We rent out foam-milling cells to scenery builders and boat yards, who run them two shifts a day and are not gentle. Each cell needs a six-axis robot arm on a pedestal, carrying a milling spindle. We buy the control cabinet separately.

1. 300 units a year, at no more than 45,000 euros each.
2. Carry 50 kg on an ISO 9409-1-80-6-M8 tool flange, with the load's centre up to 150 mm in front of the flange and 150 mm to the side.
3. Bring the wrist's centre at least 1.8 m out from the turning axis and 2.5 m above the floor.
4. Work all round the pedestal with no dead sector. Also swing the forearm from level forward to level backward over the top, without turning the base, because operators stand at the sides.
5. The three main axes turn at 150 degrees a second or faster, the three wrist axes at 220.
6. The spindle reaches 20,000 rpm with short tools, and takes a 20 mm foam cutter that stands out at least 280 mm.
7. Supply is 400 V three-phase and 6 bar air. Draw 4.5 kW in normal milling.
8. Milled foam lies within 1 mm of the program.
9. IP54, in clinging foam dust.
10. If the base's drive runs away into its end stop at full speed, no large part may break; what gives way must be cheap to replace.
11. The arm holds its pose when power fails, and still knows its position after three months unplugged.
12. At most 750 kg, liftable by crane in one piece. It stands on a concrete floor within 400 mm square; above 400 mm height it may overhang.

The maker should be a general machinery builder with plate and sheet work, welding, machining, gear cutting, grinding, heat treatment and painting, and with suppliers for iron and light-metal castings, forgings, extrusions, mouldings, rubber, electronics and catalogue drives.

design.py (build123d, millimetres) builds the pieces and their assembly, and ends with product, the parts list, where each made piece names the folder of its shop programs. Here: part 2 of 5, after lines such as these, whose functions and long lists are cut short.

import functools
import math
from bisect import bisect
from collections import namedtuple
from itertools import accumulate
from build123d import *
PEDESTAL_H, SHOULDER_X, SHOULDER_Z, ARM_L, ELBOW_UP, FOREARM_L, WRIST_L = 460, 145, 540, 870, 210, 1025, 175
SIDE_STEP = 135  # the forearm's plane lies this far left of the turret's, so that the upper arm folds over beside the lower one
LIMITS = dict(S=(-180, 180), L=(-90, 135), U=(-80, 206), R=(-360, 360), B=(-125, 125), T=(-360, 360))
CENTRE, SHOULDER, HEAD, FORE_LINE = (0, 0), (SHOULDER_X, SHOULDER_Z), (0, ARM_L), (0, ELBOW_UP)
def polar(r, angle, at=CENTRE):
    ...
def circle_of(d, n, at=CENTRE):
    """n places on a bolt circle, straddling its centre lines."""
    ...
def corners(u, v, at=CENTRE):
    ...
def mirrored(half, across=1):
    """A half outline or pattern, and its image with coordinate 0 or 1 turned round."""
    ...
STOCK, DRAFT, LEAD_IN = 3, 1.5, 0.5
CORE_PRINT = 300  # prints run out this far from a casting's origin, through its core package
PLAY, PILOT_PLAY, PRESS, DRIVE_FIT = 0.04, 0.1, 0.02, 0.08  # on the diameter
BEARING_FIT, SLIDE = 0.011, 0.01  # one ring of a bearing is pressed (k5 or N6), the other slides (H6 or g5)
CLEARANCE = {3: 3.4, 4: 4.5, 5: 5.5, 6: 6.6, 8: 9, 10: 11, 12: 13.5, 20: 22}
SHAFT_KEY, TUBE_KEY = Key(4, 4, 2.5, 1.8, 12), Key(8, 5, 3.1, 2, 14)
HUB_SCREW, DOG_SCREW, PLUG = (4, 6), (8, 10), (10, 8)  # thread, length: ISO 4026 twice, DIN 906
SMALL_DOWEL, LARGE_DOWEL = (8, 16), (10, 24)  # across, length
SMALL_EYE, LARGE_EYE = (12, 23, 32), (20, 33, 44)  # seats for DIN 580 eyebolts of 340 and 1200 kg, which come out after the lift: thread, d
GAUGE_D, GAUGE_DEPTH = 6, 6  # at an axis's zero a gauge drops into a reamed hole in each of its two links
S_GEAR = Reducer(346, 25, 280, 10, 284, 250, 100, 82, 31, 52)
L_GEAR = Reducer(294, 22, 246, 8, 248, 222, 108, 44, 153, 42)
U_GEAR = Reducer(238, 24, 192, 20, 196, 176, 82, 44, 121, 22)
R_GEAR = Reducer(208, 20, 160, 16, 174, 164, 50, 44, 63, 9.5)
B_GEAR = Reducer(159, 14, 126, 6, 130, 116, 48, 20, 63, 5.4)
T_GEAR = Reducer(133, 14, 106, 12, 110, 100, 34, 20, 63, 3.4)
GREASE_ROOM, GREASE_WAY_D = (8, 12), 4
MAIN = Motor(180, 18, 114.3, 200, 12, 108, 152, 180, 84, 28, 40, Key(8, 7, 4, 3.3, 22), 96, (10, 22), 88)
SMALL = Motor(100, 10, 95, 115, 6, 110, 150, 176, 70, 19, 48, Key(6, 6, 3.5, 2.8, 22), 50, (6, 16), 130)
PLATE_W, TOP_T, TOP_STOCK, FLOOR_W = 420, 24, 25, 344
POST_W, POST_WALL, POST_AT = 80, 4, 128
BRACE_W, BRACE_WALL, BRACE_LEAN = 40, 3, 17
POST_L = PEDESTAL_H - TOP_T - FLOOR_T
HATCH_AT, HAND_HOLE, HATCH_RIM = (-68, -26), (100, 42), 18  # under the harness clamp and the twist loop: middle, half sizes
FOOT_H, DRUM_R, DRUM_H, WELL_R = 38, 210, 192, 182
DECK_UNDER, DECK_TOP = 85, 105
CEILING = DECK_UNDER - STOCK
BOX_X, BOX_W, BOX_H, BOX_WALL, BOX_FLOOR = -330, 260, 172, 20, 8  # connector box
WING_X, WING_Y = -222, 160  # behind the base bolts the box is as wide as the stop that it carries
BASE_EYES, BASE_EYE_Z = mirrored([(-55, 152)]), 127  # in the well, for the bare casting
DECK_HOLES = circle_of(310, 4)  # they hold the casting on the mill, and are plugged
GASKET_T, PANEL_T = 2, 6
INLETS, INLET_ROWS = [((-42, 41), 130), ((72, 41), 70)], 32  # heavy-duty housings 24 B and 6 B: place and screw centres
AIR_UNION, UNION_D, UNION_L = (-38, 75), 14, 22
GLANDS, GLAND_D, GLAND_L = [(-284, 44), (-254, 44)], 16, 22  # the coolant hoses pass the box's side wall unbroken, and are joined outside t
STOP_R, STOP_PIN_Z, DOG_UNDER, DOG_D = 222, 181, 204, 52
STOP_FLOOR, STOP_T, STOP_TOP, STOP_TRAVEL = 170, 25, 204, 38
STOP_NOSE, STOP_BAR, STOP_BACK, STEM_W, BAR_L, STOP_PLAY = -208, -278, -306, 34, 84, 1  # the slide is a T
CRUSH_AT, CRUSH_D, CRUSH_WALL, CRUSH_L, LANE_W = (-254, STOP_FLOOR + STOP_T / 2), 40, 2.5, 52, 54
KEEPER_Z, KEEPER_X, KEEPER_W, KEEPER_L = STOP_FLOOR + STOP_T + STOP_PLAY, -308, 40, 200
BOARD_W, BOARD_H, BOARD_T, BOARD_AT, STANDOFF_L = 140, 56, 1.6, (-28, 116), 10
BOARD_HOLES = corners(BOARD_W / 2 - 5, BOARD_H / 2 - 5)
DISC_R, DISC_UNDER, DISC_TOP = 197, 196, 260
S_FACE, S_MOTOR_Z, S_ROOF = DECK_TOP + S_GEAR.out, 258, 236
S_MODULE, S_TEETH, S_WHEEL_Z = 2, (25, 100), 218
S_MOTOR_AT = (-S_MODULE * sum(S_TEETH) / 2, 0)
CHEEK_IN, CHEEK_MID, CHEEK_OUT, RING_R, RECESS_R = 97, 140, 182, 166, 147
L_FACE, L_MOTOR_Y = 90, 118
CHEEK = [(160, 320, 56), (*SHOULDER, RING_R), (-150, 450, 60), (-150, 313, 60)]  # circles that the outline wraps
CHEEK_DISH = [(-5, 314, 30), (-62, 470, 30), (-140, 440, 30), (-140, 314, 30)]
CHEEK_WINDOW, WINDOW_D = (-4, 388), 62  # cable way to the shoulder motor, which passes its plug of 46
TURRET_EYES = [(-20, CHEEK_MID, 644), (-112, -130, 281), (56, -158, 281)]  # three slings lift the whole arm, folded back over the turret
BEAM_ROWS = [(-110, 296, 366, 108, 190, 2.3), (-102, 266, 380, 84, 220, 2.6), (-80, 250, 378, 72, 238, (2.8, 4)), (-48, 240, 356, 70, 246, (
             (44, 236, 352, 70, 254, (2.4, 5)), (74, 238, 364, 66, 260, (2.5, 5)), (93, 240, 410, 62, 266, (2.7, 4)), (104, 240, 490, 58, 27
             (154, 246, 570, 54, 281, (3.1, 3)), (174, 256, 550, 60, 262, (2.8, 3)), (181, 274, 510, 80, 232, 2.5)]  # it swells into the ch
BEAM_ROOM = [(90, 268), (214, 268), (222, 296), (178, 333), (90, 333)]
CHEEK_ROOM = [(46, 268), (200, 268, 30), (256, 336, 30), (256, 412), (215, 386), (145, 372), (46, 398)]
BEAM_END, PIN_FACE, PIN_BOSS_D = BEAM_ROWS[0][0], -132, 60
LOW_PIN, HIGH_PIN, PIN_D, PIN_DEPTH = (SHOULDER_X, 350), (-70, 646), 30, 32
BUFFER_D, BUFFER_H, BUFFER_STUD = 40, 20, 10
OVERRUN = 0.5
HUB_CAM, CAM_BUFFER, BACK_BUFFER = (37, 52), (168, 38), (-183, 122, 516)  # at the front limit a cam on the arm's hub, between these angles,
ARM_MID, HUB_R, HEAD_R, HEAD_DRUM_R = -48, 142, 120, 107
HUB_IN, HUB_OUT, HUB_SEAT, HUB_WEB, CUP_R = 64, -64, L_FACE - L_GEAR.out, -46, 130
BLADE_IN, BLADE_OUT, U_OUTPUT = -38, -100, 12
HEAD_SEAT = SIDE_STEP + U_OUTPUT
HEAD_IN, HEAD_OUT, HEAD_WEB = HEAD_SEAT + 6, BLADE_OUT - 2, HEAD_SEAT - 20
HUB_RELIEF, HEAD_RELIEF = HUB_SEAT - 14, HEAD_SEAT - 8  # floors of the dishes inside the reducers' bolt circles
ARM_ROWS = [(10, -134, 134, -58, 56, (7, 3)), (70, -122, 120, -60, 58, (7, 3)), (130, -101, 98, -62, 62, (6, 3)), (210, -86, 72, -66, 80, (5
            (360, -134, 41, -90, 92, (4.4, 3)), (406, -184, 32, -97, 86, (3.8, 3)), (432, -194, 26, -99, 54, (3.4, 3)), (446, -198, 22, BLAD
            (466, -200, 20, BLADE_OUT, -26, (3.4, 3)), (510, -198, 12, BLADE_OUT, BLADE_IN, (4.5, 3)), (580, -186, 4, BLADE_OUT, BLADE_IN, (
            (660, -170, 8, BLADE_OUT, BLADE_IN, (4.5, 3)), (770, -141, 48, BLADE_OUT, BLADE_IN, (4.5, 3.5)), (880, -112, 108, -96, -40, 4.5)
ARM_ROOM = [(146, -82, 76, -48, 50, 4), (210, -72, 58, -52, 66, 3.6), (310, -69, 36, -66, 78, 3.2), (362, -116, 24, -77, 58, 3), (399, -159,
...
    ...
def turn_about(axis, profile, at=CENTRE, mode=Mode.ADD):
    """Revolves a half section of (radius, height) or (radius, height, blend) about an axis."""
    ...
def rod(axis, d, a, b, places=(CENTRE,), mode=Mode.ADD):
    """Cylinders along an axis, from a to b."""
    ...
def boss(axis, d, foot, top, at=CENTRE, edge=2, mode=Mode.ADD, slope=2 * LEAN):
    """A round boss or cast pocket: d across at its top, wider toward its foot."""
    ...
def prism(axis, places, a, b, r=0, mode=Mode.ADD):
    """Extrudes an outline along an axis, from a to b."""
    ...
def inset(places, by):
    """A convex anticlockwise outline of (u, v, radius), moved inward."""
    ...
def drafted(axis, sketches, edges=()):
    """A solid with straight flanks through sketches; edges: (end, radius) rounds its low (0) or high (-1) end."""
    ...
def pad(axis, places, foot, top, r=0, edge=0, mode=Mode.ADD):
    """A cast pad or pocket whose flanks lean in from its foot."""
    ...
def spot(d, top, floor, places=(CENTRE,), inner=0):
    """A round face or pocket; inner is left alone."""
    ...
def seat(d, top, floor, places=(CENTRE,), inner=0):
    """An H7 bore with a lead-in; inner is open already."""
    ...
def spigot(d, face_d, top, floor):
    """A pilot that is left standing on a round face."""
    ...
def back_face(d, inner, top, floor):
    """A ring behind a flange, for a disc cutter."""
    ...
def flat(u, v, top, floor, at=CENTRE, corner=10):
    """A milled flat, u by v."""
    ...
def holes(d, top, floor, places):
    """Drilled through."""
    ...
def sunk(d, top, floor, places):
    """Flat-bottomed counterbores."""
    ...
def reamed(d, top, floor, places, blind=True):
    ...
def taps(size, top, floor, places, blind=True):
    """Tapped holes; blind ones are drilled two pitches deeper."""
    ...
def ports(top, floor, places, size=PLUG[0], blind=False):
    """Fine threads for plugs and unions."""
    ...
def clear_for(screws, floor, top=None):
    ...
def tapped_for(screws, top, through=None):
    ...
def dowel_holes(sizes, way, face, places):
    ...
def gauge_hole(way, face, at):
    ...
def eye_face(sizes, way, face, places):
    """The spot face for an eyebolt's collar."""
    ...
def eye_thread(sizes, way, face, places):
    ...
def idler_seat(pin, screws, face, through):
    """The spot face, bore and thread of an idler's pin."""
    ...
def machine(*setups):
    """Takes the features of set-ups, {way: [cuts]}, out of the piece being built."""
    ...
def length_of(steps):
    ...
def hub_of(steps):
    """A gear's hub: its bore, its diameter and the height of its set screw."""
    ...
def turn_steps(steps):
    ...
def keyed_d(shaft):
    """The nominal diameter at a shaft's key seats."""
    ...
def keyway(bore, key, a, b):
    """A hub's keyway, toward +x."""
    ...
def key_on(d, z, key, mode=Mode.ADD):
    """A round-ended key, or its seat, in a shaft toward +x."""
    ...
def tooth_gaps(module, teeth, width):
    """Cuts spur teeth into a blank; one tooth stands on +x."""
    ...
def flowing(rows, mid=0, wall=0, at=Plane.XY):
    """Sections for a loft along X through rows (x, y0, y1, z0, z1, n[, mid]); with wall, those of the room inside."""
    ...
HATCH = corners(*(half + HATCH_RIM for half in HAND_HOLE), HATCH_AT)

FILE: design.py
def make_hatch_gasket():
    with BuildPart() as gasket:
        prism("Z", HATCH, 0, GASKET_T, 12)
        prism("Z", corners(*HAND_HOLE, HATCH_AT), 0, GASKET_T, 20, Mode.SUBTRACT)
        rod("Z", CLEARANCE[HATCH_SCREWS.size], 0, GASKET_T, HATCH_SCREWS.places, Mode.SUBTRACT)
    return gasket.part


def make_post():
    with BuildPart() as post:
        prism("Z", corners(POST_W / 2, POST_W / 2), 0, POST_L, 2 * POST_WALL)
        prism("Z", corners(POST_W / 2 - POST_WALL, POST_W / 2 - POST_WALL), 0, POST_L, POST_WALL, Mode.SUBTRACT)
    return post.part


BRACE_L = POST_L / math.cos(math.radians(BRACE_LEAN))


def make_brace():
    with BuildPart() as brace:
        prism("Z", corners(BRACE_W / 2, BRACE_W / 2), -BRACE_L, BRACE_L, 2 * BRACE_WALL)
        prism("Z", corners(BRACE_W / 2 - BRACE_WALL, BRACE_W / 2 - BRACE_WALL), -BRACE_L, BRACE_L, BRACE_WALL, Mode.SUBTRACT)
        Box(PLATE_W, PLATE_W, POST_L, rotation=(0, -BRACE_LEAN, 0), mode=Mode.INTERSECT)
    return brace.part


# ================================================================ base
POCKET_END = STOP_TRAVEL + STEM_W / 2 + BUFFER_H + CRUSH_L
POCKET_W, POCKET_AT = STOP_NOSE - STOP_BACK + 2 * STOP_PLAY, ((STOP_NOSE + STOP_BACK) / 2, 0)
BASE_CUTS = {
    "-Z": [flat(600, 460, -STOCK, 0, (-60, 0)), spot(236, CEILING, DECK_UNDER, inner=184), spot(80, CEILING, DECK_UNDER), seat(60, DECK_UNDER, DECK_TOP),
           tapped_for(BASE_CLAMP_SCREWS, BASE_PAD_Z), flat(84, 24, 0, GLANDS[0][1] + 14, ((GLANDS[0][0] + GLANDS[1][0]) / 2, WING_Y + 12))],
    "+Z": [spot(280, DECK_TOP + 4 + STOCK, DECK_TOP + 4, inner=150), seat(S_GEAR.carrier, DECK_TOP + 4, DECK_TOP, inner=150), clear_for(S_OUT, DECK_UNDER, DECK_TOP),
           sunk(40, FOOT_H + STOCK, FOOT_H, BASE_BOLTS.places), clear_for(BASE_BOLTS, 0, FOOT_H), eye_face(SMALL_EYE, "+Z", BASE_EYE_Z, BASE_EYES),
           flat(KEEPER_W + 8, 2 * WING_Y + 20, STOP_TOP, KEEPER_Z, (KEEPER_X - 2, 0)), flat(POCKET_W, 2 * POCKET_END, STOP_TOP, STOP_FLOOR, POCKET_AT),
           flat(LANE_W, 2 * POCKET_END, STOP_FLOOR, CRUSH_AT[1] - CRUSH_D / 2 - 0.5, (CRUSH_AT[0], 0)),
           *(flat(40, 24, STOP_TOP, STOP_FLOOR, (CRUSH_AT[0], s.head + 12 * sign(s.way))) for s in CRUSH_SCREWS)]}  # the cutter's side faces the seats of the buffers' screws
BASE_DRILLED = {"+Z": [holes(9, DECK_TOP, CEILING, DECK_HOLES)]}
BASE_JIG = {"-X": [tapped_for(PANEL_SCREWS, BOX_X), tapped_for(EARTH_SCREW, -DRUM_R)], "-Z": [ports(CEILING, DECK_TOP, DECK_HOLES)],
            "+Y": [ports(WING_Y, WING_Y - BOX_WALL, GLANDS, GLAND_D)], "-Y": [gauge_hole("-Y", 7 - DRUM_R, (0, 174))],
            "+Z": [eye_thread(SMALL_EYE, "+Z", BASE_EYE_Z, BASE_EYES), tapped_for(KEEPER_SCREWS, KEEPER_Z)]}
CRUSH_HOLES = {s.way: [clear_for(s, sign(s.way) * POCKET_END)] for s in CRUSH_SCREWS}


@functools.cache
def base_skin():
    with BuildPart() as skin:
        pad("Z", corners(PLATE_W / 2, PLATE_W / 2), -STOCK, FOOT_H + STOCK, 24, 4)
        turn_about("Z", [(0, 0), (DRUM_R - 3, 0), (DRUM_R - 8, DRUM_H, 10), (0, DRUM_H)])
        pad("Z", corners(120, BOX_W / 2 + 3, (BOX_X + 90, 0)), -STOCK, BOX_H, 14, 8)
        pad("Z", mirrored([(WING_X, WING_Y + STOCK), (BOX_X + 26, WING_Y + STOCK), (BOX_X - 34, WING_Y + STOCK - 60)]), -STOCK, STOP_TOP, 14, 4)
        pad("Z", corners(34, POCKET_END - 8, (WING_X + 20, 0)), BOX_H - 1, STOP_PIN_Z - 4, 8, 2)  # the pocket's front wall, under the pin's path
        split(bisect_by=Plane.YZ.offset(BOX_X))
        # the well of the reducer, round the raised ring of its seat
        turn_about("Z", [(0, DECK_TOP - 2), (78, DECK_TOP - 2, 3), (82, DECK_TOP + 4 + STOCK), (135, DECK_TOP + 4 + STOCK), (138, DECK_TOP - 2, 3),
                         (WELL_R - 2, DECK_TOP - 2, 8), (WELL_R + 1, DRUM_H), (0, DRUM_H)], mode=Mode.SUBTRACT)
        pad("Z", corners(POCKET_W / 2 - STOCK, POCKET_END - STOCK, POCKET_AT), STOP_TOP, STOP_FLOOR + STOCK, 12, 2, Mode.SUBTRACT)
        for x, y in BASE_EYES:
            pad("Z", corners(SMALL_EYE[2] / 2, 21, (x, y + math.copysign(6, y))), DECK_TOP - 3, BASE_EYE_Z + 2, 14, 2)
    return skin.part


@functools.cache
def base_room():
    """Cable room under the deck and in the connector box"""
    with BuildPart() as room:
        boss("Z", 2 * WELL_R, -STOCK - 1, CEILING, edge=8)
        prism("Y", [(BOX_X - 1, BOX_WALL), (BOX_X + BOX_WALL, BOX_WALL), (BOX_X + BOX_WALL, BOX_FLOOR, 6), (-120, BOX_FLOOR), (-120, CEILING), (-DRUM_R, CEILING, 16),
                    (-DRUM_R, BOX_H - BOX_WALL - 8, 8), (BOX_X + 44, BOX_H - BOX_WALL - 8, 8), (BOX_X + 30, BOX_H - BOX_WALL, 8), (BOX_X - 1, BOX_H - BOX_WALL)], BOX_WALL - BOX_W / 2, BOX_W / 2 - BOX_WALL)
        prism("Y", corners(30, 56, (WING_X - 47, 80)), BOX_WALL - WING_Y, WING_Y - BOX_WALL, 8)
        pad("Z", corners(13, 43, BASE_CLAMP), CEILING + 1, BASE_PAD_Z, 8, 2, Mode.SUBTRACT)
    return room.part


def make_base():
    with BuildPart() as base:
        add(base_skin())
        add(base_room(), mode=Mode.SUBTRACT)
        machine(BASE_DRILLED, BASE_CUTS, BASE_JIG, CRUSH_HOLES)
    return base.part


def make_stop_slide():
    with BuildPart() as slide:
        prism("Z", mirrored([(STOP_NOSE, STEM_W / 2, 3), (STOP_BAR, STEM_W / 2, 3), (STOP_BAR, BAR_L / 2, 3), (STOP_BACK, BAR_L / 2, 10)]), 0, STOP_T)
    return slide.part


def make_stop_keeper():
    with BuildPart() as keeper:
        prism("Z", corners(KEEPER_W / 2, KEEPER_L / 2, (KEEPER_X, 0)), 0, PANEL_T, 6)
        rod("Z", CLEARANCE[KEEPER_SCREWS.size], 0, PANEL_T, KEEPER_SCREWS.places, Mode.SUBTRACT)
    return keeper.part


def make_crush_tube():
    return flat_ring(CRUSH_D - 2 * CRUSH_WALL, CRUSH_D, CRUSH_L)


def make_stop_pin():
    return turned_piece(STOP_PIN)


PANEL = corners(BOX_W / 2 - 2, BOX_H / 2 - 4, (0, BOX_H / 2 + 2))
PANEL_TAPS = {"+Z": [taps(s.size, PANEL_T, 0, s.places, False) for s in (INLET_SCREWS, BOARD_SCREWS, BATTERY_SCREWS, PANEL_EARTH)] + [ports(PANEL_T, 0, [AIR_UNION], UNION_D)]}


def make_connector_plate():
    with BuildPart() as plate:
        prism("Z", PANEL, 0, PANEL_T, 10)
        for at, span in INLETS:
            prism("Z", corners(span / 2 - 9, 17.5, at), 0, PANEL_T, 3, Mode.SUBTRACT)
        rod("Z", CLEARANCE[6], 0, PANEL_T, PANEL_SCREWS.places, Mode.SUBTRACT)
        machine(PANEL_TAPS)
    return plate.part


def make_gasket():
    with BuildPart() as gasket:
        prism("Z", PANEL, 0, GASKET_T, 10)
        prism("Z", corners(BOX_W / 2 - BOX_WALL, BOX_H / 2 - BOX_WALL, (0, BOX_H / 2)), 0, GASKET_T, 3, Mode.SUBTRACT)
        rod("Z", CLEARANCE[6], 0, GASKET_T, PANEL_SCREWS.places, Mode.SUBTRACT)
    return gasket.part


def make_encoder_board():
    with BuildPart() as board:
        prism("Z", corners(BOARD_W / 2, BOARD_H / 2), 0, BOARD_T)
        rod("Z", 3.2, 0, BOARD_T, BOARD_HOLES, Mode.SUBTRACT)
    return board.part


# ================================================================ turret
S_GREASE, L_GREASE = [(40, -84), (40, 62)], [polar(107, a, SHOULDER) for a in (90, 270)]  # inlet and vent
TOOLING_PADS = [(190, 315), (-52, 542)]  # they carry the casting in its first set-up, and are milled off in the second
ZERO_PIN, ZERO_PIN_D = (0, RING_R + 20), 8  # at the zero of axis 2 a pin passes the block on the ring into the arm
TURRET_CUTS = {
    "-Z": [spot(S_GEAR.d + 6, DISC_UNDER, S_FACE, inner=200), seat(S_GEAR.pilot, S_FACE, S_FACE + S_GEAR.back + 1, inner=200), tapped_for(S_CASE, S_FACE),
           seat(round(STOP_PIN.outer[0][0]), DOG_UNDER, STOP_PIN_Z + length_of(STOP_PIN), [(STOP_R, 0)])],
    "+Z": [flat(188, 172, DISC_TOP + STOCK, S_MOTOR_Z, (S_MOTOR_AT[0], -8)), spot(96, DISC_TOP + STOCK, S_MOTOR_Z), seat(MAIN.pilot, S_MOTOR_Z, S_MOTOR_Z - 5, [S_MOTOR_AT]),
           spot(58, S_MOTOR_Z - 5, S_FACE + S_GEAR.back, [S_MOTOR_AT]),  # the pinion's pocket ends above the O-ring's seat
           seat(84, S_MOTOR_Z, NECK_Z), seat(80, NECK_Z, NECK_Z - 9), spot(64, NECK_Z - 9, S_ROOF - 1), tapped_for(S_MOTOR, S_MOTOR_Z), tapped_for(TURRET_CLAMP_SCREWS, TURRET_PAD_Z),
           *(eye_face(LARGE_EYE, "+Z", z, [(x, y)]) for x, y, z in TURRET_EYES[1:])],
    "-Y": [spot(L_GEAR.d + 2, L_FACE - STOCK, L_FACE, [SHOULDER], 90), seat(L_GEAR.pilot, L_FACE, L_FACE + L_GEAR.back + 1, [SHOULDER], 90),
           spot(PIN_BOSS_D + 10, PIN_FACE - STOCK, PIN_FACE, [LOW_PIN]), seat(PIN_D, PIN_FACE, PIN_FACE + PIN_DEPTH, [LOW_PIN])],
    "+Y": [spot(2 * RECESS_R - 2, L_MOTOR_Y + 2 * STOCK, L_MOTOR_Y, [SHOULDER], 90), seat(MAIN.pilot, L_MOTOR_Y, L_FACE + L_GEAR.back, [SHOULDER], 90),
           clear_for(L_CASE, L_FACE), tapped_for(L_MOTOR, L_MOTOR_Y, L_FACE + L_GEAR.back + 1), spot(44, DISC_R, CHEEK_OUT, TOOLING_PADS),
           flat(64, 22, CHEEK_MID + 24, CHEEK_MID - 24, (TURRET_EYES[0][0], TURRET_EYES[0][2] + 11))]}  # the cutter's side faces the top eyebolt's seat
DISH_DRAINS, ZERO_HOLE = [(-140, 325), (-70, 325), (-140, 445), (-62, 474)], (SHOULDER_X, SHOULDER_Z + ZERO_PIN[1])
DOG_SCREW_AT = (0, 226)  # its tip locks the stop pin
TURRET_JIG = {"+Z": [ports(DISC_TOP, S_ROOF, S_GREASE), *(eye_thread(LARGE_EYE, "+Z", z, [(x, y)]) for x, y, z in TURRET_EYES)],
              "+X": [taps(DOG_SCREW[0], STOP_R + DOG_D / 2, STOP_R + 13, [DOG_SCREW_AT], False)],
              "+Y": [ports(L_MOTOR_Y, L_FACE + L_GEAR.back + 1, L_GREASE), reamed(ZERO_PIN_D, CHEEK_MID, CHEEK_IN, [ZERO_HOLE], False)],
              "-Y": [tapped_for(PIN_SCREW, PIN_FACE + PIN_DEPTH), gauge_hole("-Y", 1 - DISC_R, (0, 210))]}
TURRET_DRILLED = {"+Y": [holes(9, CHEEK_IN + 22, CHEEK_IN, DISH_DRAINS), holes(7, CHEEK_MID, CHEEK_IN, [ZERO_HOLE])], "+Z": [holes(9, DISC_TOP, S_ROOF, S_GREASE)]}
CAM_STOP = Pos(point("Y", 0, SHOULDER)) * Rot(0, LIMITS["L"][1] - HUB_CAM[0], 0) * Pos(*CAM_BUFFER, -BUFFER_H)  # the cam's draft leaves the overrun
TURRET_SEATS, BUFFER_TAP = [CAM_STOP, Pos(*BACK_BUFFER)], taps(8, 0, -BUFFER_STUD - 2, [CENTRE])
BEAM_PLANE = Plane((0, 0, 0), x_dir=(0, 1, 0), z_dir=(1, 0, 0))


@functools.cache
def turret_rooms():
    """The hollow of beam and cheek, open at the beam's back, and the centre gear's room, open below; each with its core print"""
    with BuildPart() as hollow:
        prism("Y", BEAM_ROOM, BEAM_END + 38, CHEEK_MID, 12)
        prism("Y", CHEEK_ROOM, CHEEK_IN + 20, CHEEK_OUT - 22, 7)
        prism("X", corners(66, 26, (10, 302)), -CORE_PRINT, BEAM_ROOM[0][0] + 10, 8)
    with BuildPart() as gear_room:
        turn_about("Z", [(0, 0), (100, 0), (100, DISC_UNDER), (172, DISC_UNDER), (170, S_FACE - STOCK), (136, S_FACE - STOCK), (134, S_FACE + 8), (108, S_FACE + 8), (108, 224),
                         (142, 224, 6), (142, 242, 6), (106, S_ROOF), (0, S_ROOF)])
    return [hollow.part, gear_room.part]


@functools.cache
def turret_casting():
    with BuildPart() as turret:
        turn_about("Z", [(0, DISC_UNDER), (DISC_R, DISC_UNDER, 3), (DISC_R - 8, DISC_TOP, 16), (0, DISC_TOP)])
        pad("Z", corners(102, 104, S_MOTOR_AT), DISC_UNDER + 14, DISC_TOP + 1, 26, 5)
        add(drafted("Y", [wrapped("Y", y, CHEEK, abs(y - CHEEK_MID) * LEAN) for y in (CHEEK_IN, CHEEK_MID, CHEEK_OUT)], [(0, 8), (-1, 14)]))
        pad("Z", [(-120, CHEEK_IN + 2, 8), (140, CHEEK_IN + 2, 8), (70, 168, 60), (-60, 168, 60)], DISC_TOP - 20, DISC_TOP + 30)
        # beam and boss of the balancer's lower pin
        loft(flowing(BEAM_ROWS, SHOULDER_X, at=BEAM_PLANE))
        boss("Y", PIN_BOSS_D - 4, BEAM_END + 24, PIN_FACE - STOCK, LOW_PIN)
        boss("Y", L_GEAR.d, CHEEK_IN + 4, L_FACE - STOCK, SHOULDER)
        # dog of the stop of axis 1, seats of both buffers, zero block on the ring, pad of the harness clamp
        turn_about("Z", [(0, DOG_UNDER), (DOG_D / 2, DOG_UNDER, 8), (DOG_D / 2, 300), (0, 300)], (STOP_R, 0))
        extrude(CAM_STOP * outline("Y", -24, [(-18, 0), (-18, -22), (34, -22), (34, 0)], 4), CHEEK_IN + 34 - CAM_BUFFER[1], dir=WAYS["+Y"])
        boss("Z", BUFFER_D + 6, 462, BACK_BUFFER[2], BACK_BUFFER[:2])
        pad("Z", corners(16, 18, (SHOULDER_X, 119)), SHOULDER_Z + RING_R - 12, SHOULDER_Z + RING_R + 36, 6, 3)
        for y in (111, 127):
            prism("X", corners(5, 9, (y, ZERO_HOLE[1])), SHOULDER_X + 11, SHOULDER_X + 17, 2, Mode.SUBTRACT)
        pad("Z", corners(44, 16, TURRET_CLAMP), DISC_TOP - 16, TURRET_PAD_Z, 8, 2)
        for x, y, z in TURRET_EYES:
            boss("Z", LARGE_EYE[2], z - 46, z + STOCK, (x, y))
        for at in TOOLING_PADS:
            boss("Y", 36, CHEEK_OUT - 2, DISC_R - 0.4, at)
        boss("Y", 2 * RECESS_R, CHEEK_OUT, L_MOTOR_Y + STOCK, SHOULDER, 3, Mode.SUBTRACT, LEAN)
        rod("Y", 100, L_FACE - STOCK, L_MOTOR_Y + STOCK, [SHOULDER], Mode.SUBTRACT)
        add(drafted("Y", [wrapped("Y", CHEEK_IN + 22, CHEEK_DISH), wrapped("Y", CHEEK_OUT, CHEEK_DISH, -10)], [(0, 8)]), mode=Mode.SUBTRACT)
        prism("Z", corners(104, 10, (S_MOTOR_AT[0] - 6, 86)), S_MOTOR_Z - 3, DISC_TOP + STOCK, 6, Mode.SUBTRACT)  # relief under the motor's flange, beside the cheek
        pad("Y", [(-124, 520), (-26, 520), (-18, 598)], CHEEK_IN - 1, CHEEK_OUT - 22, 10, 4, Mode.SUBTRACT)  # pocket in the inner face
        rod("Y", WINDOW_D, CHEEK_IN - 1, CHEEK_OUT, [CHEEK_WINDOW], Mode.SUBTRACT)
        add(turret_rooms(), mode=Mode.SUBTRACT)
    return turret.part


def make_turret():
    with BuildPart() as turret:
        add(turret_casting())
        machine(TURRET_CUTS, TURRET_JIG, TURRET_DRILLED)
        with Locations(*TURRET_SEATS):
            machine({"+Z": [BUFFER_TAP]})
    return turret.part


# ================================================================ lower arm
ARM_PLANE = Plane((0, 0, 0), x_dir=(0, 0, 1), z_dir=(0, 1, 0))
ARM_VENTS = [(u, z) for z in (0, ARM_L) for u in (-32, 32)]  # grease inlet and vent of each reducer
ARM_DRILLED = {"+Y": [holes(9, HUB_SEAT, HUB_WEB - STOCK, ARM_VENTS[:2]), holes(9, HEAD_SEAT, HEAD_WEB - STOCK, ARM_VENTS[2:])]}
ARM_JIG = {"-Y": [ports(HUB_WEB - STOCK, HUB_SEAT, ARM_VENTS[:2]), ports(HEAD_WEB - STOCK, HEAD_SEAT, ARM_VENTS[2:]), tapped_for(RAIL_SCREW, PIN_FACE + PIN_DEPTH),
                  tapped_for(SPACER_SCREW, PIN_FACE)],
           "-X": [gauge_hole("-X", -HEAD_DRUM_R - 1, (SIDE_STEP, ARM_L)), taps(SMALL_EYE[0], ARM_EYE_X, -162, [ARM_EYE], False)]}
SEAT_FACES = [(way, face + sign(way) * BUFFER_H, limit - sign(way) * OVERRUN) for (way, face), limit in zip(ELBOW_DOG.items(), LIMITS["U"])]
ARM_SEATS = [Pos(0, ARM_MID, ARM_L) * Rot(0, -angle, 0) * Pos(x, 0, DOG_LANE[1]) * Rot(0, 0, -sign(way) * DRAFT) * station(way, 0, (SIDE_STEP + DOG_LANE[0] - ARM_MID, 0)) * Rot(180, 0, 0)
             for way, x, angle in SEAT_FACES]
STOP_BLOCK = [(*polar(z, angle + 90, polar(x, angle, HEAD)), 5) for way, x, angle in SEAT_FACES for z in (DOG_LANE[1] + 22, 82)[::sign(way)]]
ZERO_BOSS_Y = 86

ARM_CUTS = {
    "+Y": [spot(L_GEAR.carrier + 10, HUB_SEAT + 3 + STOCK, HUB_SEAT + 3, inner=130), seat(L_GEAR.carrier, HUB_SEAT + 3, HUB_SEAT, inner=130), clear_for(L_OUT, HUB_WEB - STOCK, HUB_SEAT),
           spot(U_GEAR.body + 6, HEAD_IN, HEAD_SEAT + 3, [HEAD], 76), seat(U_GEAR.carrier, HEAD_SEAT + 3, HEAD_SEAT, [HEAD], 76), clear_for(U_OUT, HEAD_WEB - STOCK, HEAD_SEAT),
           reamed(ZERO_PIN_D, ZERO_BOSS_Y, ZERO_BOSS_Y - 10, [ZERO_PIN])],
    "-Y": [spot(206, HUB_WEB - STOCK, HUB_WEB, inner=162), spot(PIN_BOSS_D + 6, PIN_FACE - STOCK, PIN_FACE, [HIGH_PIN, RAIL_BOSS]),
           seat(PIN_D, PIN_FACE, PIN_FACE + PIN_DEPTH, [HIGH_PIN]), sunk(20, HEAD_WEB - STOCK, HEAD_WEB, U_OUT.places),
           *(cut for at, face in CORE_HOLES.items() for cut in (spot(84, face - STOCK, face, [at], 40), seat(CORE_HOLE_D, face, face + 10, [at], 40))),
           flat(18, 64, ARM_EYE[0] - 23, ARM_EYE[0] + 23, (ARM_EYE_X - 9, ARM_EYE[1]), 8)]}  # the cutter's side faces the eyebolt's seat


def arm_sections(rows):
    return [face.rotate(Axis(face.center(), WAYS["+Y"]), RAKE * math.exp(-((face.center().Z - RAKE_Z) / RAKE_SPAN) ** 2)) for face in flowing(rows, ARM_MID, at=ARM_PLANE)]


@functools.cache
def arm_skin():
    with BuildPart() as skin:
        loft(arm_sections(ARM_ROWS))
        turn_about("Y", [(0, HUB_OUT), (HUB_R - 2, HUB_OUT, 12), (HUB_R, ARM_MID), (HUB_R - 2, HUB_IN, 3), (0, HUB_IN)])
        turn_about("Y", [(0, HEAD_OUT), (HEAD_R - 2, HEAD_OUT, 12), (HEAD_R, ARM_MID), (HEAD_R - 0.4, BLADE_IN + 1, 3), (HEAD_DRUM_R + 5, BLADE_IN + 1, 4), (HEAD_DRUM_R, HEAD_IN, 3), (0, HEAD_IN)], HEAD)
        boss("Y", PIN_BOSS_D, BLADE_OUT + 10, PIN_FACE - STOCK, HIGH_PIN)
        boss("Y", 32, BLADE_OUT + 10, PIN_FACE - STOCK, RAIL_BOSS)
        cam = [(*polar(r, a), 6) for r, a in ((HUB_R - 12, HUB_CAM[0]), (183, HUB_CAM[0]), (180, HUB_CAM[1] - 6), (160, HUB_CAM[1] + 6))]
        hub_pad = [(104, 6, 8), (152, 16, 8), (140, 62, 8), (96, 62, 8)]
        eye_pad = [(*p, 5) for p in corners(14, 22, (ARM_EYE_X + 12, ARM_EYE[1]))]
        for places, right, left in ((cam, ARM_MID - 8, HUB_IN - 6), (hub_pad, ARM_MID - 6, 10), (STOP_BLOCK, ARM_MID - 8, SIDE_STEP + DOG_LANE[0] + 22), (eye_pad, ARM_EYE[0] - 22, ARM_EYE[0] + 22)):
            add(drafted("Y", [outline("Y", y, inset(places, abs(y - ARM_MID) * LEAN)) for y in (right, ARM_MID, left)], [(0, 3), (-1, 2.5)]))
        pad("Y", BACK_LUG, 20, 140, 8, 4)
        boss("Y", 22, 66, ZERO_BOSS_Y, ZERO_PIN)
        for at, face in CORE_HOLES.items():
            boss("Y", 76, face + 16, face - STOCK, at)
        # the cup over the shoulder reducer, the relief in the head's seat, and the recess of the hub's screws
        turn_about("Y", [(0, HUB_RELIEF), (64, HUB_RELIEF, 5), (70, HUB_SEAT + 3 + STOCK), (CUP_R, HUB_SEAT + 3 + STOCK, 2), (CUP_R + 3, HUB_IN + 20), (0, HUB_IN + 20)], mode=Mode.SUBTRACT)
        boss("Y", 102, HEAD_IN, HEAD_RELIEF, HEAD, 2, Mode.SUBTRACT)
        boss("Y", 226, HUB_OUT - 10, HUB_WEB - STOCK, CENTRE, 5, Mode.SUBTRACT)
    return skin.part


@functools.cache
def arm_room():
    with BuildPart() as room:
        loft(arm_sections([(*row, min(sum(row[3:5]) / 2, -16)) for row in ARM_ROOM]))
        rod("Y", 44, BLADE_OUT, BLADE_IN, [HIGH_PIN], Mode.SUBTRACT)  # a post ties both walls behind the balancer's pin
        for at, face in CORE_HOLES.items():
            boss("Y", 44, face + 30, face - 46, at)
        add(drafted("Y", [wrapped("Y", y, ARM_WINDOW, y * LEAN) for y in (0, 130)]))
    return room.part


def head_recess():
    """The way to the screws of the elbow's reducer, with its core print."""
    with BuildPart() as recess:
        turn_about("Y", [(0, PIN_FACE), (95, PIN_FACE), (97, HEAD_OUT), (96, BLADE_IN, 20), (103, BLADE_IN + 30, 20), (99, HEAD_WEB - STOCK, 6), (0, HEAD_WEB - STOCK)], HEAD)
    return recess.part


def make_lower_arm():
    with BuildPart() as arm:
        add(arm_skin())
        add([arm_room(), head_recess()], mode=Mode.SUBTRACT)
        machine(ARM_DRILLED, ARM_CUTS, ARM_JIG)
        with Locations(*ARM_SEATS):
            machine({"+Z": [BUFFER_TAP]})
    return arm.part


def make_cable_rail():
    with BuildPart() as rail:
        (low_x, low), (high_x, high), (x, top) = *RAIL_CLAMPS, RAIL_BOSS
        prism("Z", [(low_x - 42, low - 20), (low_x + 44, low - 20), (high_x + 44, high), (x + 24, top + 22), (x - 26, top + 22), (high_x - 44, high)], 0, RAIL_T, 12)
        rod("Z", CLEARANCE[10], 0, RAIL_T, [HIGH_PIN, RAIL_BOSS], Mode.SUBTRACT)
        machine(RAIL_TAPS)
    return rail.part


RAIL_TAPS = {"+Z": [taps(6, RAIL_T, 0, RAIL_CLAMP_SCREWS.places, False)]}


def make_balancer_pin():
    return turned_piece(BALANCER_PIN)


# ================================================================ elbow
U_SEAT_END, U_WEB = U_FACE + U_GEAR.back + 1, BARREL_OUT - 18
FACE_HOLES = circle_of(132, 4)  # they hold the casting while the seats of motor and reducer are bored; the motor's flange shuts them
ELBOW_CUTS = {
    "+Y": [spot(234, BARREL_OUT + STOCK, BARREL_OUT, inner=90), seat(MAIN.pilot, BARREL_OUT, U_WEB - 1, inner=90), tapped_for(U_MOTOR, BARREL_OUT)],
    "-Y": [spot(U_GEAR.d + 4, U_FACE - 2 * STOCK, U_FACE, inner=150), seat(U_GEAR.pilot, U_FACE, U_SEAT_END, inner=150)],
    "+X": [spot(2 * ROOT_R + 4, ROOT_X + 4 * STOCK, ROOT_X, [FORE_LINE], 110), seat(ROOT_PILOT, ROOT_X, ROOT_X - 6, [FORE_LINE], 110), tapped_for(ROOT_SCREWS, ROOT_X)],
    "-X": [flat(400, 214, CASE_BACK - 26, CASE_BACK, (0, 231)), spot(76, CASE_FLOOR - STOCK, CASE_FLOOR, [FORE_LINE]), seat(LIP_SEAL[1], CASE_FLOOR, CASE_FLOOR + LIP_SEAL[2], [FORE_LINE]),
           seat(BEARINGS[6809][1] + SLIDE, CASE_FLOOR + LIP_SEAL[2], CASE_WEB + 1, [FORE_LINE]), *idler_seat(REAR_IDLER_PIN, REAR_IDLER_SCREWS, CASE_FLOOR, CASE_WEB),
           tapped_for(PLATE_SCREWS, CASE_BACK), dowel_holes(LARGE_DOWEL, "-X", CASE_BACK, PLATE_DOWELS)]}
WEB_HOLES = [polar(54, a, FORE_LINE) for a in (-30, 60, 120, 210)]  # they hold the casting on the mill, and are plugged
ELBOW_DRILLED = {"-X": [holes(9, CASE_FLOOR - STOCK, CASE_WEB, WEB_HOLES)], "+Y": [holes(9, BARREL_OUT - 6, U_WEB - 1, FACE_HOLES)]}
R_WHEEL_X = R_TUBE.start - R_WHEEL.inner[0][1]
FILLER = (R_WHEEL_X + hub_of(R_WHEEL)[2], 0)  # a driver reaches the roll wheel's set screw through it
ELBOW_JIG = {"-Y": [tapped_for(U_CASE, U_FACE), tapped_for(ELBOW_CLAMP_SCREWS, CASE_SIDE)], "+Y": [tapped_for(JUNCTION_SCREWS, JUNCTION_Y), tapped_for(MANIFOLD_SCREWS, CASE[1][0])],
             "-X": [ports(CASE_FLOOR - STOCK, CASE_WEB, WEB_HOLES), gauge_hole("-X", -BARREL_R, (40, 0))],
             "+Z": [tapped_for(TOP_RING_SCREWS, TOP_LUG_Z), ports(CASE[2][1], CASE[2][1] - 31, [FILLER]), eye_thread(SMALL_EYE, "+Z", TOP_PAD_Z, [ELBOW_EYE])]}
WINDOW_CUTS = {way: [holes(RING_WINDOW_D, face, face + 14, [at])] for way, (face, at) in RING_WINDOWS.items()}
# A stepped wall carries the barrel's flat front on, before the junction box: its outline from the front and from the side.
GUARD_WALL = [(150, -30), (184, -30), (222, 62), (238, 146), (262, 150), (262, 168), (248, 168), (248, 200), (224, 200), (224, 246), (150, 246)]
GUARD_SIDE = [(120, -30), (136, -30), (138, 16), (114, 250), (76, 250), (88, 90), (118, 44, 80)]


@functools.cache
def elbow_rooms():
    """The rooms of the shafts, the reducer and the spur gears, each with its core prints"""
    with BuildPart() as shafts:
        loft([wrapped("X", CASE_WEB, [(*FORE_LINE, 64), (100, 254, 46), (-56, 250, 46)]), wrapped("X", 92, [(*FORE_LINE, 76), (48, 258, 46), (-48, 258, 46)])])
        prism("Y", [(4, 140), (50, 136), (98, 96), (98, 236), (4, 244)], 50, BARREL_OUT - 26, 10)
        prism("Y", corners(36, 28, (-12, 134)), 118, BARREL_OUT - 30, 10)
        prism("Y", [(4, 152), (70, 152), (70, 230), (4, 230)], 0, 60, 14)
        add(drafted("Y", [wrapped("Y", y, [(40, -62, 82), (0, 0, 124), (56, 170, 26), (0, 0, 124)]) for y in RING_ROOM], [(0, 6), (-1, 6)]))
        turn_about("X", [(0, 70), (76, 70), (106, 98, 6), (106, 111, 4), (64, 111), (64, CORE_PRINT), (0, CORE_PRINT)], FORE_LINE)
        for way, (face, at) in RING_WINDOWS.items():
            rod(way, RING_WINDOW_D - STOCK, face + 24, face, [at])
            rod(way, RING_WINDOW_D + 12, face, -CORE_PRINT, [at])  # the print's shoulder forms the plug's seat
        rod("Y", 188, U_SEAT_END, U_WEB, mode=Mode.SUBTRACT)  # a wall all round keeps the reducer's grease from the hollow ring
        prism("Y", corners(18, 10, ELBOW_CLAMP_SCREWS.places[0]), CASE_SIDE, CASE_SIDE + 24, 4, Mode.SUBTRACT)  # a boss keeps the harness clamp's thread blind
    with BuildPart() as reducer:
        turn_about("Y", [(0, -CORE_PRINT), (60, -CORE_PRINT), (60, BARREL_IN), (124, BARREL_IN), (122, U_FACE - STOCK, 2), (92, U_FACE - STOCK), (91, U_SEAT_END - STOCK), (86, U_SEAT_END - STOCK),
                         (82, U_WEB, 10), (50, U_WEB), (50, CORE_PRINT), (0, CORE_PRINT)])
    with BuildPart() as gears:
        extrude(wrapped("X", CASE_FLOOR - STOCK, [(*FORE_LINE, 72), (*R_MOTOR_AT, 60), (0, 330, -36), (*B_MOTOR_AT, 44)]), CORE_PRINT, dir=(-1, 0, 0))
    return [shafts.part, reducer.part, gears.part]


def guard_wall():
    with BuildPart() as wall:
        prism("X", GUARD_WALL, 0, BARREL_R, 4)
        prism("Y", GUARD_SIDE, 0, CORE_PRINT, 3, Mode.INTERSECT)
    return wall.part


@functools.cache
def elbow_casting():
    with BuildPart() as elbow:
        add(drafted("Y", [wrapped("Y", BARREL_IN, BARREL), wrapped("Y", BARREL_OUT - 3, BARREL, 4)], [(0, 4), (-1, 16)]))
        boss("Y", 232, BARREL_OUT - 20, BARREL_OUT + STOCK)
        add(drafted("X", [outline("X", x, CASE) for x in (CASE_BACK - STOCK, -2)], [(-1, 10)]))
        loft(flowing(CASE_ROWS))
        turn_about("X", [(0, 56), (78, 56), (ROOT_R, 103, 6), (ROOT_R, ROOT_X + STOCK), (0, ROOT_X + STOCK)], FORE_LINE)
        pad("Z", corners(48, 80, (56, -12)), 290, TOP_PAD_Z, 12, 5)
        add(drafted("X", [outline("X", TOP_LUG[0] + u, [(-40, 350), (64, 350), (64, 384), (45, TOP_LUG_Z), (-40, TOP_LUG_Z)], 4) for u in (-23, 23)], [(0, 2), (-1, 2)]))
        add(drafted("Y", [wrapped("Y", y, [(*LIFTING_EAR, 34), (30, 240, 50)]) for y in (138, BARREL_OUT - 8)], [(0, 6), (-1, 8)]))
        pad("Y", corners(42, 18, ELBOW_CLAMP), -100, CASE_SIDE, 6, 2)
        prism("X", DOG_SIDE, *ELBOW_DOG.values(), 4)
        prism("Y", DOG_RIB, *DOG_RIB_Y, 4)
        add(guard_wall())
        rod("Y", 24, BARREL_OUT - 6, BARREL_OUT + STOCK, FACE_HOLES, Mode.SUBTRACT)  # the fixture's screw heads lie under the motor face
        add(elbow_rooms(), mode=Mode.SUBTRACT)
    return elbow.part


def make_elbow_housing():
    with BuildPart() as elbow:
        add(elbow_casting())
        machine(ELBOW_DRILLED, ELBOW_CUTS, ELBOW_JIG, WINDOW_CUTS)
    return elbow.part


PLATE_PORTS = [polar(63, a, FORE_LINE) for a in (90, 270)]  # grease inlet and vent; they also hold the plate on the mill
MOTOR_PLATE_CUTS = {
    "+X": [flat(400, 300, CASE_BACK + STOCK, CASE_BACK, (0, 268)), dowel_holes(LARGE_DOWEL, "+X", CASE_BACK, PLATE_DOWELS), sunk(14, CASE_BACK, CASE_BACK - 3, REAR_IDLERS)],
    "-X": [flat(130, 130, T_MOTOR_X - STOCK, T_MOTOR_X, FORE_LINE), *[flat(106, 106, PLATE_BACK - STOCK, PLATE_BACK, at) for at in (R_MOTOR_AT, B_MOTOR_AT)],
           seat(SMALL.pilot, T_MOTOR_X, T_MOTOR_X + 5, [FORE_LINE], 60), seat(SMALL.pilot, PLATE_BACK, PLATE_BACK + 5, [R_MOTOR_AT, B_MOTOR_AT], 60),
           sunk(16, PLATE_BACK - STOCK, PLATE_BACK, PLATE_SCREWS.places), clear_for(PLATE_SCREWS, CASE_BACK), tapped_for(T_MOTOR, T_MOTOR_X)]}
MOTOR_PLATE_JIG = {"-X": [tapped_for(SIDE_MOTORS, PLATE_BACK), tapped_for(REAR_CLAMP_SCREWS, EAR_X), ports(PLATE_BACK - STOCK, CASE_BACK, PLATE_PORTS)]}
MOTOR_PLATE_DRILLED = {"-X": [holes(9, PLATE_BACK - STOCK, CASE_BACK + STOCK, PLATE_PORTS)]}


@functools.cache
def motor_plate_casting():
    with BuildPart() as plate:
        pad("X", CASE, CASE_BACK + STOCK, PLATE_BACK - STOCK, edge=3)
        pad("X", corners(16, 52, (0, REAR_CLAMP[1] - 8)), CASE_BACK + STOCK, EAR_X, 10, 3)  # ear of the harness clamp
        pad("X", corners(54, 52, FORE_LINE), PLATE_BACK, T_MOTOR_X - STOCK, 10, 2)
        for at, top in ((FORE_LINE, T_MOTOR_X), (R_MOTOR_AT, PLATE_BACK), (B_MOTOR_AT, PLATE_BACK)):
            boss("X", 78, top - STOCK, CASE_BACK + STOCK, at, 0, Mode.SUBTRACT)
    return plate.part


def make_motor_plate():
    with BuildPart() as plate:
        add(motor_plate_casting())
        machine(MOTOR_PLATE_CUTS, MOTOR_PLATE_JIG)
    return plate.part


STAY_HOLES = {"+Z": [taps(STAY_CLAMP_SCREWS.size, STAY_Z, STAY_Z - RAIL_T, STAY_CLAMP_SCREWS.places, False), clear_for(STAY_SCREWS, STAY_Z - RAIL_T, STAY_Z)]}


def make_harness_stay():
    with BuildPart() as stay:
        prism("Z", STAY, STAY_Z - RAIL_T, STAY_Z, 10)
        rod("Z", 12, STAY_Z - RAIL_T, STAY_Z, [polar(18, TIE_TURN, STAY_TIE)], Mode.SUBTRACT)  # a cable tie goes through it and round the edge
        machine(STAY_HOLES)
    return stay.part


# ================================================================ forearm
ROOT_PLACES = [(y, z - ELBOW_UP) for y, z in ROOT_SCREWS.places]
SPIGOT_X, FORE_BORE, FORE_PAD_Z, COLLAR_BOSS = ROOT_X - 5, 148, 100, (705, 100)
FOREARM_TURNED = {
    "-X": [spot(2 * ROOT_R + 10, SPIGOT_X - 2 * STOCK, SPIGOT_X, inner=130), spigot(ROOT_PILOT - 2 * PLAY, 2 * ROOT_R + 10, SPIGOT_X, ROOT_X),
           back_face(2 * ROOT_R + 2, 236, ROOT_SCREWS.head, ROOT_SCREWS.head + 10)],
    "+X": [spot(2 * COLLAR_R + 10, COLLAR_X + 2 * STOCK, COLLAR_X, inner=130), seat(R_GEAR.pilot, COLLAR_X, COLLAR_X - R_GEAR.back - 1, inner=130)]}
FOREARM_DRILLED = {"-X": [holes(9, ROOT_X, ROOT_SCREWS.head, ROOT_PLACES)], "+X": [tapped_for(R_CASE, COLLAR_X)]}
FOREARM_JIG = {"+Z": [taps(8, FORE_PAD_Z, FORE_PAD_Z - 12, [(225, -20), (225, 20)])],
               "-Z": [gauge_hole("-Z", -COLLAR_R, (COLLAR_X - 12, 0)), tapped_for(STAY_SCREWS, STAY_Z)],
               "+Y": [ports(COLLAR_BOSS[1] + 13.5, 80, [(COLLAR_BOSS[0], -36)])]}  # the plug drains the dry hollow, and tells of a leaking input seal


@functools.cache
def forearm_skin():
    back, front, lean = SPIGOT_X - 2 * STOCK, COLLAR_X + 2 * STOCK, (ROOT_R + 2) * LEAN
    with BuildPart() as skin:
        turn_about("X", [(0, back), (ROOT_R, back), (ROOT_R, ROOT_X + ROOT_T + STOCK, 3), (FORE_SKIN[0][0], FORE_SKIN[0][1] + 8, 12), *FORE_SKIN[1:], (COLLAR_R, front), (0, front)])
        prism("Y", mirrored([(front, 0.01), (front - lean, ROOT_R + 2), (back + lean, ROOT_R + 2), (back, 0.01)]), -ROOT_R - 2, ROOT_R + 2, mode=Mode.INTERSECT)
        pad("Z", corners(42, 36, (205, 0)), 70, FORE_PAD_Z, 8, 3)  # pad for the user's equipment
        pad("Z", corners(30, 16, STAY_PAD), -66, STAY_Z, 8, 2)  # for the harness stay
        pad("Z", corners(13, 14, COLLAR_BOSS), 0, -49, 5, 2)
    return skin.part


@functools.cache
def forearm_room():
    r = FORE_BORE / 2
    with BuildPart() as room:
        turn_about("X", [(0, 40), (60, 50), (r, 60), (r, 150), (82, 185), (r, 280), (r, 630), (92, 684, 20), (92, 716, 10), (r, 740), (r, 840), (60, 850), (0, 860)])
    return room.part


def make_forearm():
    with BuildPart() as forearm:
        add(forearm_skin())
        add(forearm_room(), mode=Mode.SUBTRACT)
        machine(FOREARM_TURNED, FOREARM_DRILLED, FOREARM_JIG)
    return forearm.part


# ================================================================ wrist
FORK_BEARING_Y = FORK_FLOOR + BEARINGS[6908][2]
NECK_RIM = NECK_X - 3
FORK_SEAL_Y = FORK_BEARING_Y + 1 + LIP_SEAL[2]
WRIST_CUTS = {
    "-X": [spot(250, NECK_RIM - STOCK, NECK_RIM, inner=50), seat(R_GEAR.carrier, NECK_RIM, NECK_X, inner=50), spot(CARRIER.outer[0][0] + 2, NECK_X, CARRIER_FACE, inner=50),
           seat(70, CARRIER_FACE, CARRIER_FACE + 21, inner=50), tapped_for(CARRIER_SCREWS, CARRIER_FACE), clear_for(R_OUT, R_OUT.head + 6, NECK_X)],
    "+Y": [spot(2 * B_FLANGE_R + 4, B_FACE + STOCK, B_FACE, inner=50), seat(B_GEAR.pilot, B_FACE, B_FACE - B_GEAR.back - 1, inner=50), tapped_for(B_CASE, B_FACE)],
    "-Y": [spot(TRUNNION.outer[1][0] + 18, TRUNNION_FACE - 8, TRUNNION_FACE), seat(40, TRUNNION_FACE, -22), tapped_for(TRUNNION_SCREWS, TRUNNION_FACE, -28)],
    "+X": [sunk(20, R_OUT.head + 6, R_OUT.head, R_OUT.places)]}
NOSE_X = NECK_ROWS[-1][0]
WRIST_JIG = {"+X": [ports(NOSE_X, NECK_BORE / 2 - 1, [(-14, 0), (14, 0)]), ports(RING_ARM_X, NECK_X, GREASE_WAYS["R"].places), tapped_for(RING_ARM_SCREWS, RING_ARM_X)],
             "+Z": [gauge_hole("+Z", NECK_FLANGE[0][2], (NECK_X + 9, 0))], "-Z": [gauge_hole("-Z", -B_FLANGE_R, (0, 44))]}


@functools.cache
def wrist_casting():
    with BuildPart() as wrist:
        loft(flowing(NECK_ROWS))
        prism("Y", [(-220, -80), (-100, -80), (0, -43), (43, -43, 42), (43, 43, 42), (0, 43), (-100, 80), (-220, 80)], -80, 80, mode=Mode.INTERSECT)
        add(drafted("X", [wrapped("X", x, NECK_FLANGE) for x in (NECK_RIM - STOCK, RING_ARM_X)], [(-1, 4)]))
        turn_about("Y", [(0, B_BACK), (B_FLANGE_R, B_BACK, 4), (B_FLANGE_R, B_FACE + STOCK), (0, B_FACE + STOCK)])
        boss("Y", TRUNNION.outer[1][0] + 4, -16, TRUNNION_FACE - STOCK)
        rod("X", NECK_BORE, NECK_RIM - STOCK, 0, mode=Mode.SUBTRACT)
        boss("Y", NECK_BORE + 2, B_FACE + STOCK, -32, edge=4, mode=Mode.SUBTRACT, slope=0.01)
    return wrist.part


def make_wrist_housing():
    with BuildPart() as wrist:
        add(wrist_casting())
        machine(WRIST_CUTS, WRIST_JIG)
    return wrist.part


RING_ARM_HOLES = {"+X": [taps(WRIST_RING_SCREWS.size, RING_ARM_SCREWS.head, RING_ARM_X, WRIST_RING_SCREWS.places, False), clear_for(RING_ARM_SCREWS, RING_ARM_X)]}


def make_ring_arm():
    with BuildPart() as arm:
        extrude(wrapped("X", RING_ARM_X, [(*at, 11) for at in RING_ARM_SCREWS.places] + [(*at, 16) for at in WRIST_RING_SCREWS.places]), RAIL_T, dir=WAYS["+X"])
        machine(RING_ARM_HOLES)
    return arm.part

TILT_CUTS = {
    "-Y": [flat(250, 190, FORK_OUT - STOCK, FORK_OUT, (35, 0)), spot(76, FORK_FLOOR - STOCK, FORK_FLOOR, [CENTRE, (CROSS_X, 0)]), seat(BEARINGS[6908][1] + SLIDE, FORK_FLOOR, FORK_SEAL_Y + 1),
           spot(CARTRIDGE.outer[1][0] + 1, FORK_FLOOR, CARTRIDGE_FACE, [(CROSS_X, 0)]), seat(40, CARTRIDGE_FACE, CARTRIDGE_Y + 1, [(CROSS_X, 0)]), spot(40, CARTRIDGE_Y + 1, -8, [(CROSS_X, 0)]),
           *idler_seat(CROSS_IDLER_PIN, CROSS_IDLER_SCREW, FORK_FLOOR, FORK_IN), tapped_for(CARTRIDGE_SCREWS, CARTRIDGE_FACE), tapped_for(COVER_SCREWS, FORK_OUT)],
    "+Y": [flat(70, 130, SIDE_PAD + STOCK, SIDE_PAD, (128, 0)), tapped_for(SIDE_SCREWS, SIDE_PAD), dowel_holes(LARGE_DOWEL, "+Y", SIDE_PAD, SIDE_DOWELS)],
    "+X": [spot(T_GEAR.d + 3, T_RIM, T_FACE), seat(T_GEAR.pilot, T_FACE, T_FACE - T_GEAR.back - 0.5), spot(44, T_FACE - T_GEAR.back - 0.5, CROSS_X + 4), tapped_for(T_CASE, T_FACE)]}
# The cross gears' room, the last mitre pair and the reducer each have a grease inlet and a vent; the gauge of axis 6 takes the flange's dowel hole
GEAR_PORT, MITRE_PORT, MITRE_PORT_Z = (17, -91), (94, 0), 43
T_PORT_X, T_PORT_Z = 116, 65  # sunk, so that the plugs pass the neck at the ends of axis 5
T_PORTS = {s: (T_PORT_X, y) for s, (y, _) in zip((1, -1), GREASE_WAYS["T"].places)}
TILT_JIG = {"+X": [holes(GREASE_WAY_D, T_FACE, T_PORT_X - 3, GREASE_WAYS["T"].places), gauge_hole("+X", T_RIM, (0, -76))],
            **{way: [ports(sign(way) * COVER[1][1], sign(way) * 48, [GEAR_PORT]), ports(sign(way) * MITRE_PORT_Z, sign(way) * 20, [MITRE_PORT]),
                     ports(sign(way) * T_PORT_Z, sign(way) * 55, [T_PORTS[sign(way)]], blind=True)] for way in ("+Z", "-Z")}}


@functools.cache
def tilt_casting():
    with BuildPart() as tilt:
        pad("Y", COVER, FORK_OUT - STOCK, FORK_IN, edge=8)
        pad("Y", inset(COVER, -2.5), FORK_FLOOR - 4, FORK_FLOOR + 4, edge=1.5)  # rib round the fork
        turn_about("X", [(0, 92), (40, 92), (64, 104, 10), (75, 113), (T_HOUSING_R, 134, 10), (T_HOUSING_R, T_RIM, 5), (0, T_RIM)])
        split(bisect_by=Plane.XZ.offset(-SIDE_PAD - STOCK))
        add(drafted("Y", [wrapped("Y", y, [(CROSS_X, 0, 26), (112, -30, 16), (112, 30, 16)]) for y in (FORK_IN - 10, 29)], [(-1, 6)]))
        pad("Y", corners(22, 56, (126, 0)), 24, SIDE_PAD + STOCK, 10, 2)
        pad("Y", corners(19, 54, (124, 0)), FORK_IN - 10, -24, 10)
        boss("Y", 74, FORK_IN - 1, FORK_SEAL_Y, edge=1)
        for s in (-1, 1):
            boss("Z", 16, 20 * s, MITRE_PORT_Z * s, MITRE_PORT, 1)
            rod("Z", 13, MITRE_PORT_Z * s, 70 * s, [MITRE_PORT], Mode.SUBTRACT)
            boss("Z", 20, 48 * s, T_PORT_Z * s, T_PORTS[s], 1)
            rod("Z", 13, T_PORT_Z * s, T_HOUSING_R * s, [T_PORTS[s]], Mode.SUBTRACT)
        add(drafted("Y", [wrapped("Y", FORK_OUT - STOCK, GEAR_ROOM), wrapped("Y", FORK_FLOOR - STOCK, GEAR_ROOM, 1)], [(-1, 2)]), mode=Mode.SUBTRACT)
        rod("Y", 32, FORK_FLOOR - STOCK - 1, -10, [(CROSS_X, 0)], Mode.SUBTRACT)
        rod("X", 36, CROSS_X + 6, T_RIM, mode=Mode.SUBTRACT)
        boss("X", T_GEAR.d - 6, T_RIM, T_FACE + STOCK, mode=Mode.SUBTRACT)
    return tilt.part


def make_tilt_body():
    with BuildPart() as tilt:
        add(tilt_casting())
        machine(TILT_CUTS, TILT_JIG)
    return tilt.part


SIDE_ARM_CUTS = {
    "-Y": [flat(70, 150, SIDE_PAD - STOCK, SIDE_PAD, (135, 0)), spot(B_GEAR.body + 6, B_OUT_Y - 3 - STOCK, B_OUT_Y - 3), seat(B_GEAR.carrier, B_OUT_Y - 3, B_OUT_Y),
           dowel_holes(LARGE_DOWEL, "-Y", SIDE_PAD, SIDE_DOWELS)],
    "+Y": [sunk(15, SIDE_OUT, B_OUT.head, B_OUT.places), clear_for(B_OUT, B_OUT_Y), sunk(17, SIDE_OUT, SIDE_SEAT, SIDE_SCREWS.places), clear_for(SIDE_SCREWS, SIDE_PAD),
           spot(90, SIDE_OUT, VENT_FACE)]}
# Grease goes in at the inner face and along a plugged cross drilling to the reducer; the vent is in the outer face.
B_INLET, B_VENT = GREASE_WAYS["B"].places
B_PORT, CROSS_WAY, CROSS_WAY_Z = (B_INLET[0], 103.5), (B_INLET[0], 109), 122
SIDE_ARM_JIG = {"-Z": [reamed(GAUGE_D, -97, -83, [(0, SIDE_IN + 9)], False)], "+Y": [ports(VENT_FACE, B_OUT_Y, [B_VENT]), tapped_for(FORK_CLAMP_SCREWS, VENT_FACE, B_OUT_Y)],
                "+Z": [ports(CROSS_WAY_Z, CROSS_WAY_Z - 10, [CROSS_WAY], blind=True), sunk(7, CROSS_WAY_Z, B_INLET[1] - 3, [CROSS_WAY])],
                "-Y": [ports(SIDE_PAD - STOCK, SIDE_PAD + 7, [B_PORT], blind=True), holes(GREASE_WAY_D, SIDE_PAD - STOCK, CROSS_WAY[1], [B_PORT]), holes(GREASE_WAY_D, B_OUT_Y, CROSS_WAY[1], [B_INLET])]}


@functools.cache
def side_arm_casting():
    with BuildPart() as arm:
        add(drafted("Y", [wrapped("Y", SIDE_PAD - STOCK, SIDE_ARM), wrapped("Y", SIDE_PAD + 12, SIDE_ARM, 0.5), wrapped("Y", SIDE_OUT, SIDE_ARM_FACE)], [(0, 3), (-1, 5)]))
        boss("Y", 192, SIDE_PAD - STOCK, SIDE_IN)
        boss("Z", 18, 92, CROSS_WAY_Z, CROSS_WAY, 1)
        turn_about("Y", [(0, SIDE_IN), (85, SIDE_IN), (84, 80, 6), (70, B_OUT_Y - 3 - STOCK, 3), (0, B_OUT_Y - 3 - STOCK)], mode=Mode.SUBTRACT)
    return arm.part


def make_side_arm():
    with BuildPart() as arm:
        add(side_arm_casting())
        machine(SIDE_ARM_CUTS, SIDE_ARM_JIG)
    return arm.part


COVER_CUTS = {"+Y": [flat(250, 190, FORK_OUT + STOCK, FORK_OUT, (35, 0))], "-Y": [sunk(14, COVER_OUT, COVER_SCREWS.head, COVER_SCREWS.places), clear_for(COVER_SCREWS, FORK_OUT)]}


@functools.cache
def cover_skin():
    with BuildPart() as cover:
        loft([outline("Y", FORK_OUT + STOCK, COVER), outline("Y", FORK_OUT - 11, inset(COVER, 0.5)), outline("Y", COVER_OUT, inset(COVER, 8))], ruled=True)
        fillet(cover.faces().sort_by(Axis.Y)[0].edges(), 5)
    return cover.part


def cover_room():
    with BuildPart() as room:
        add(drafted("Y", [wrapped("Y", y, [(8, 0, 66), GEAR_ROOM[1]], less) for y, less in ((COVER_OUT + COVER_WALL, 2), (FORK_OUT + STOCK, 0), (FORK_OUT + 20, 2))], [(0, 4)]))
    return room.part


def make_wrist_cover():
    with BuildPart() as cover:
        add(cover_skin())
        add(cover_room(), mode=Mode.SUBTRACT)
        machine(COVER_CUTS)
    return cover.part


# ================================================================ gears, shafts and other turned pieces
def turned_piece(steps):
    with BuildPart() as piece:
        turn_steps(steps)
    return piece.part


def hub_taps(*hubs):
    """Set screw holes, a quarter turn from the keyway."""
    return {"+Y": [taps(HUB_SCREW[0], d / 2, bore / 2 - 1, [(0, z)], False) for bore, d, z in hubs]}


def spur_gear(steps, module, teeth, key=None, relief=None):
    with BuildPart() as gear:
        turn_steps(steps)
        tooth_gaps(module, teeth, steps.outer[0][1])
        if relief:
            rod("Z", *relief, mode=Mode.SUBTRACT)
        if key:
            keyway(steps.inner[-1][0], key, relief[2] if relief else 0, length_of(steps))
        if key and len(steps.outer) > 1:
            machine(hub_taps(hub_of(steps)))
    return gear.part


def keyed_shaft(sizes):
    with BuildPart() as shaft:
        turn_steps(sizes)
        for z in sizes.seats:
            key_on(keyed_d(sizes), z, sizes.key, Mode.SUBTRACT)
    return shaft.part


def make_centre_gear():
    return spur_gear(CENTRE_GEAR, S_MODULE, S_TEETH[1], TUBE_KEY)


def make_turret_pinion():
    return spur_gear(S_PINION, S_MODULE, S_TEETH[0], MAIN.key)


def make_rear_pinion():
    return spur_gear(REAR_PINION, WRIST_MODULE, REAR_TEETH[0], SMALL.key)
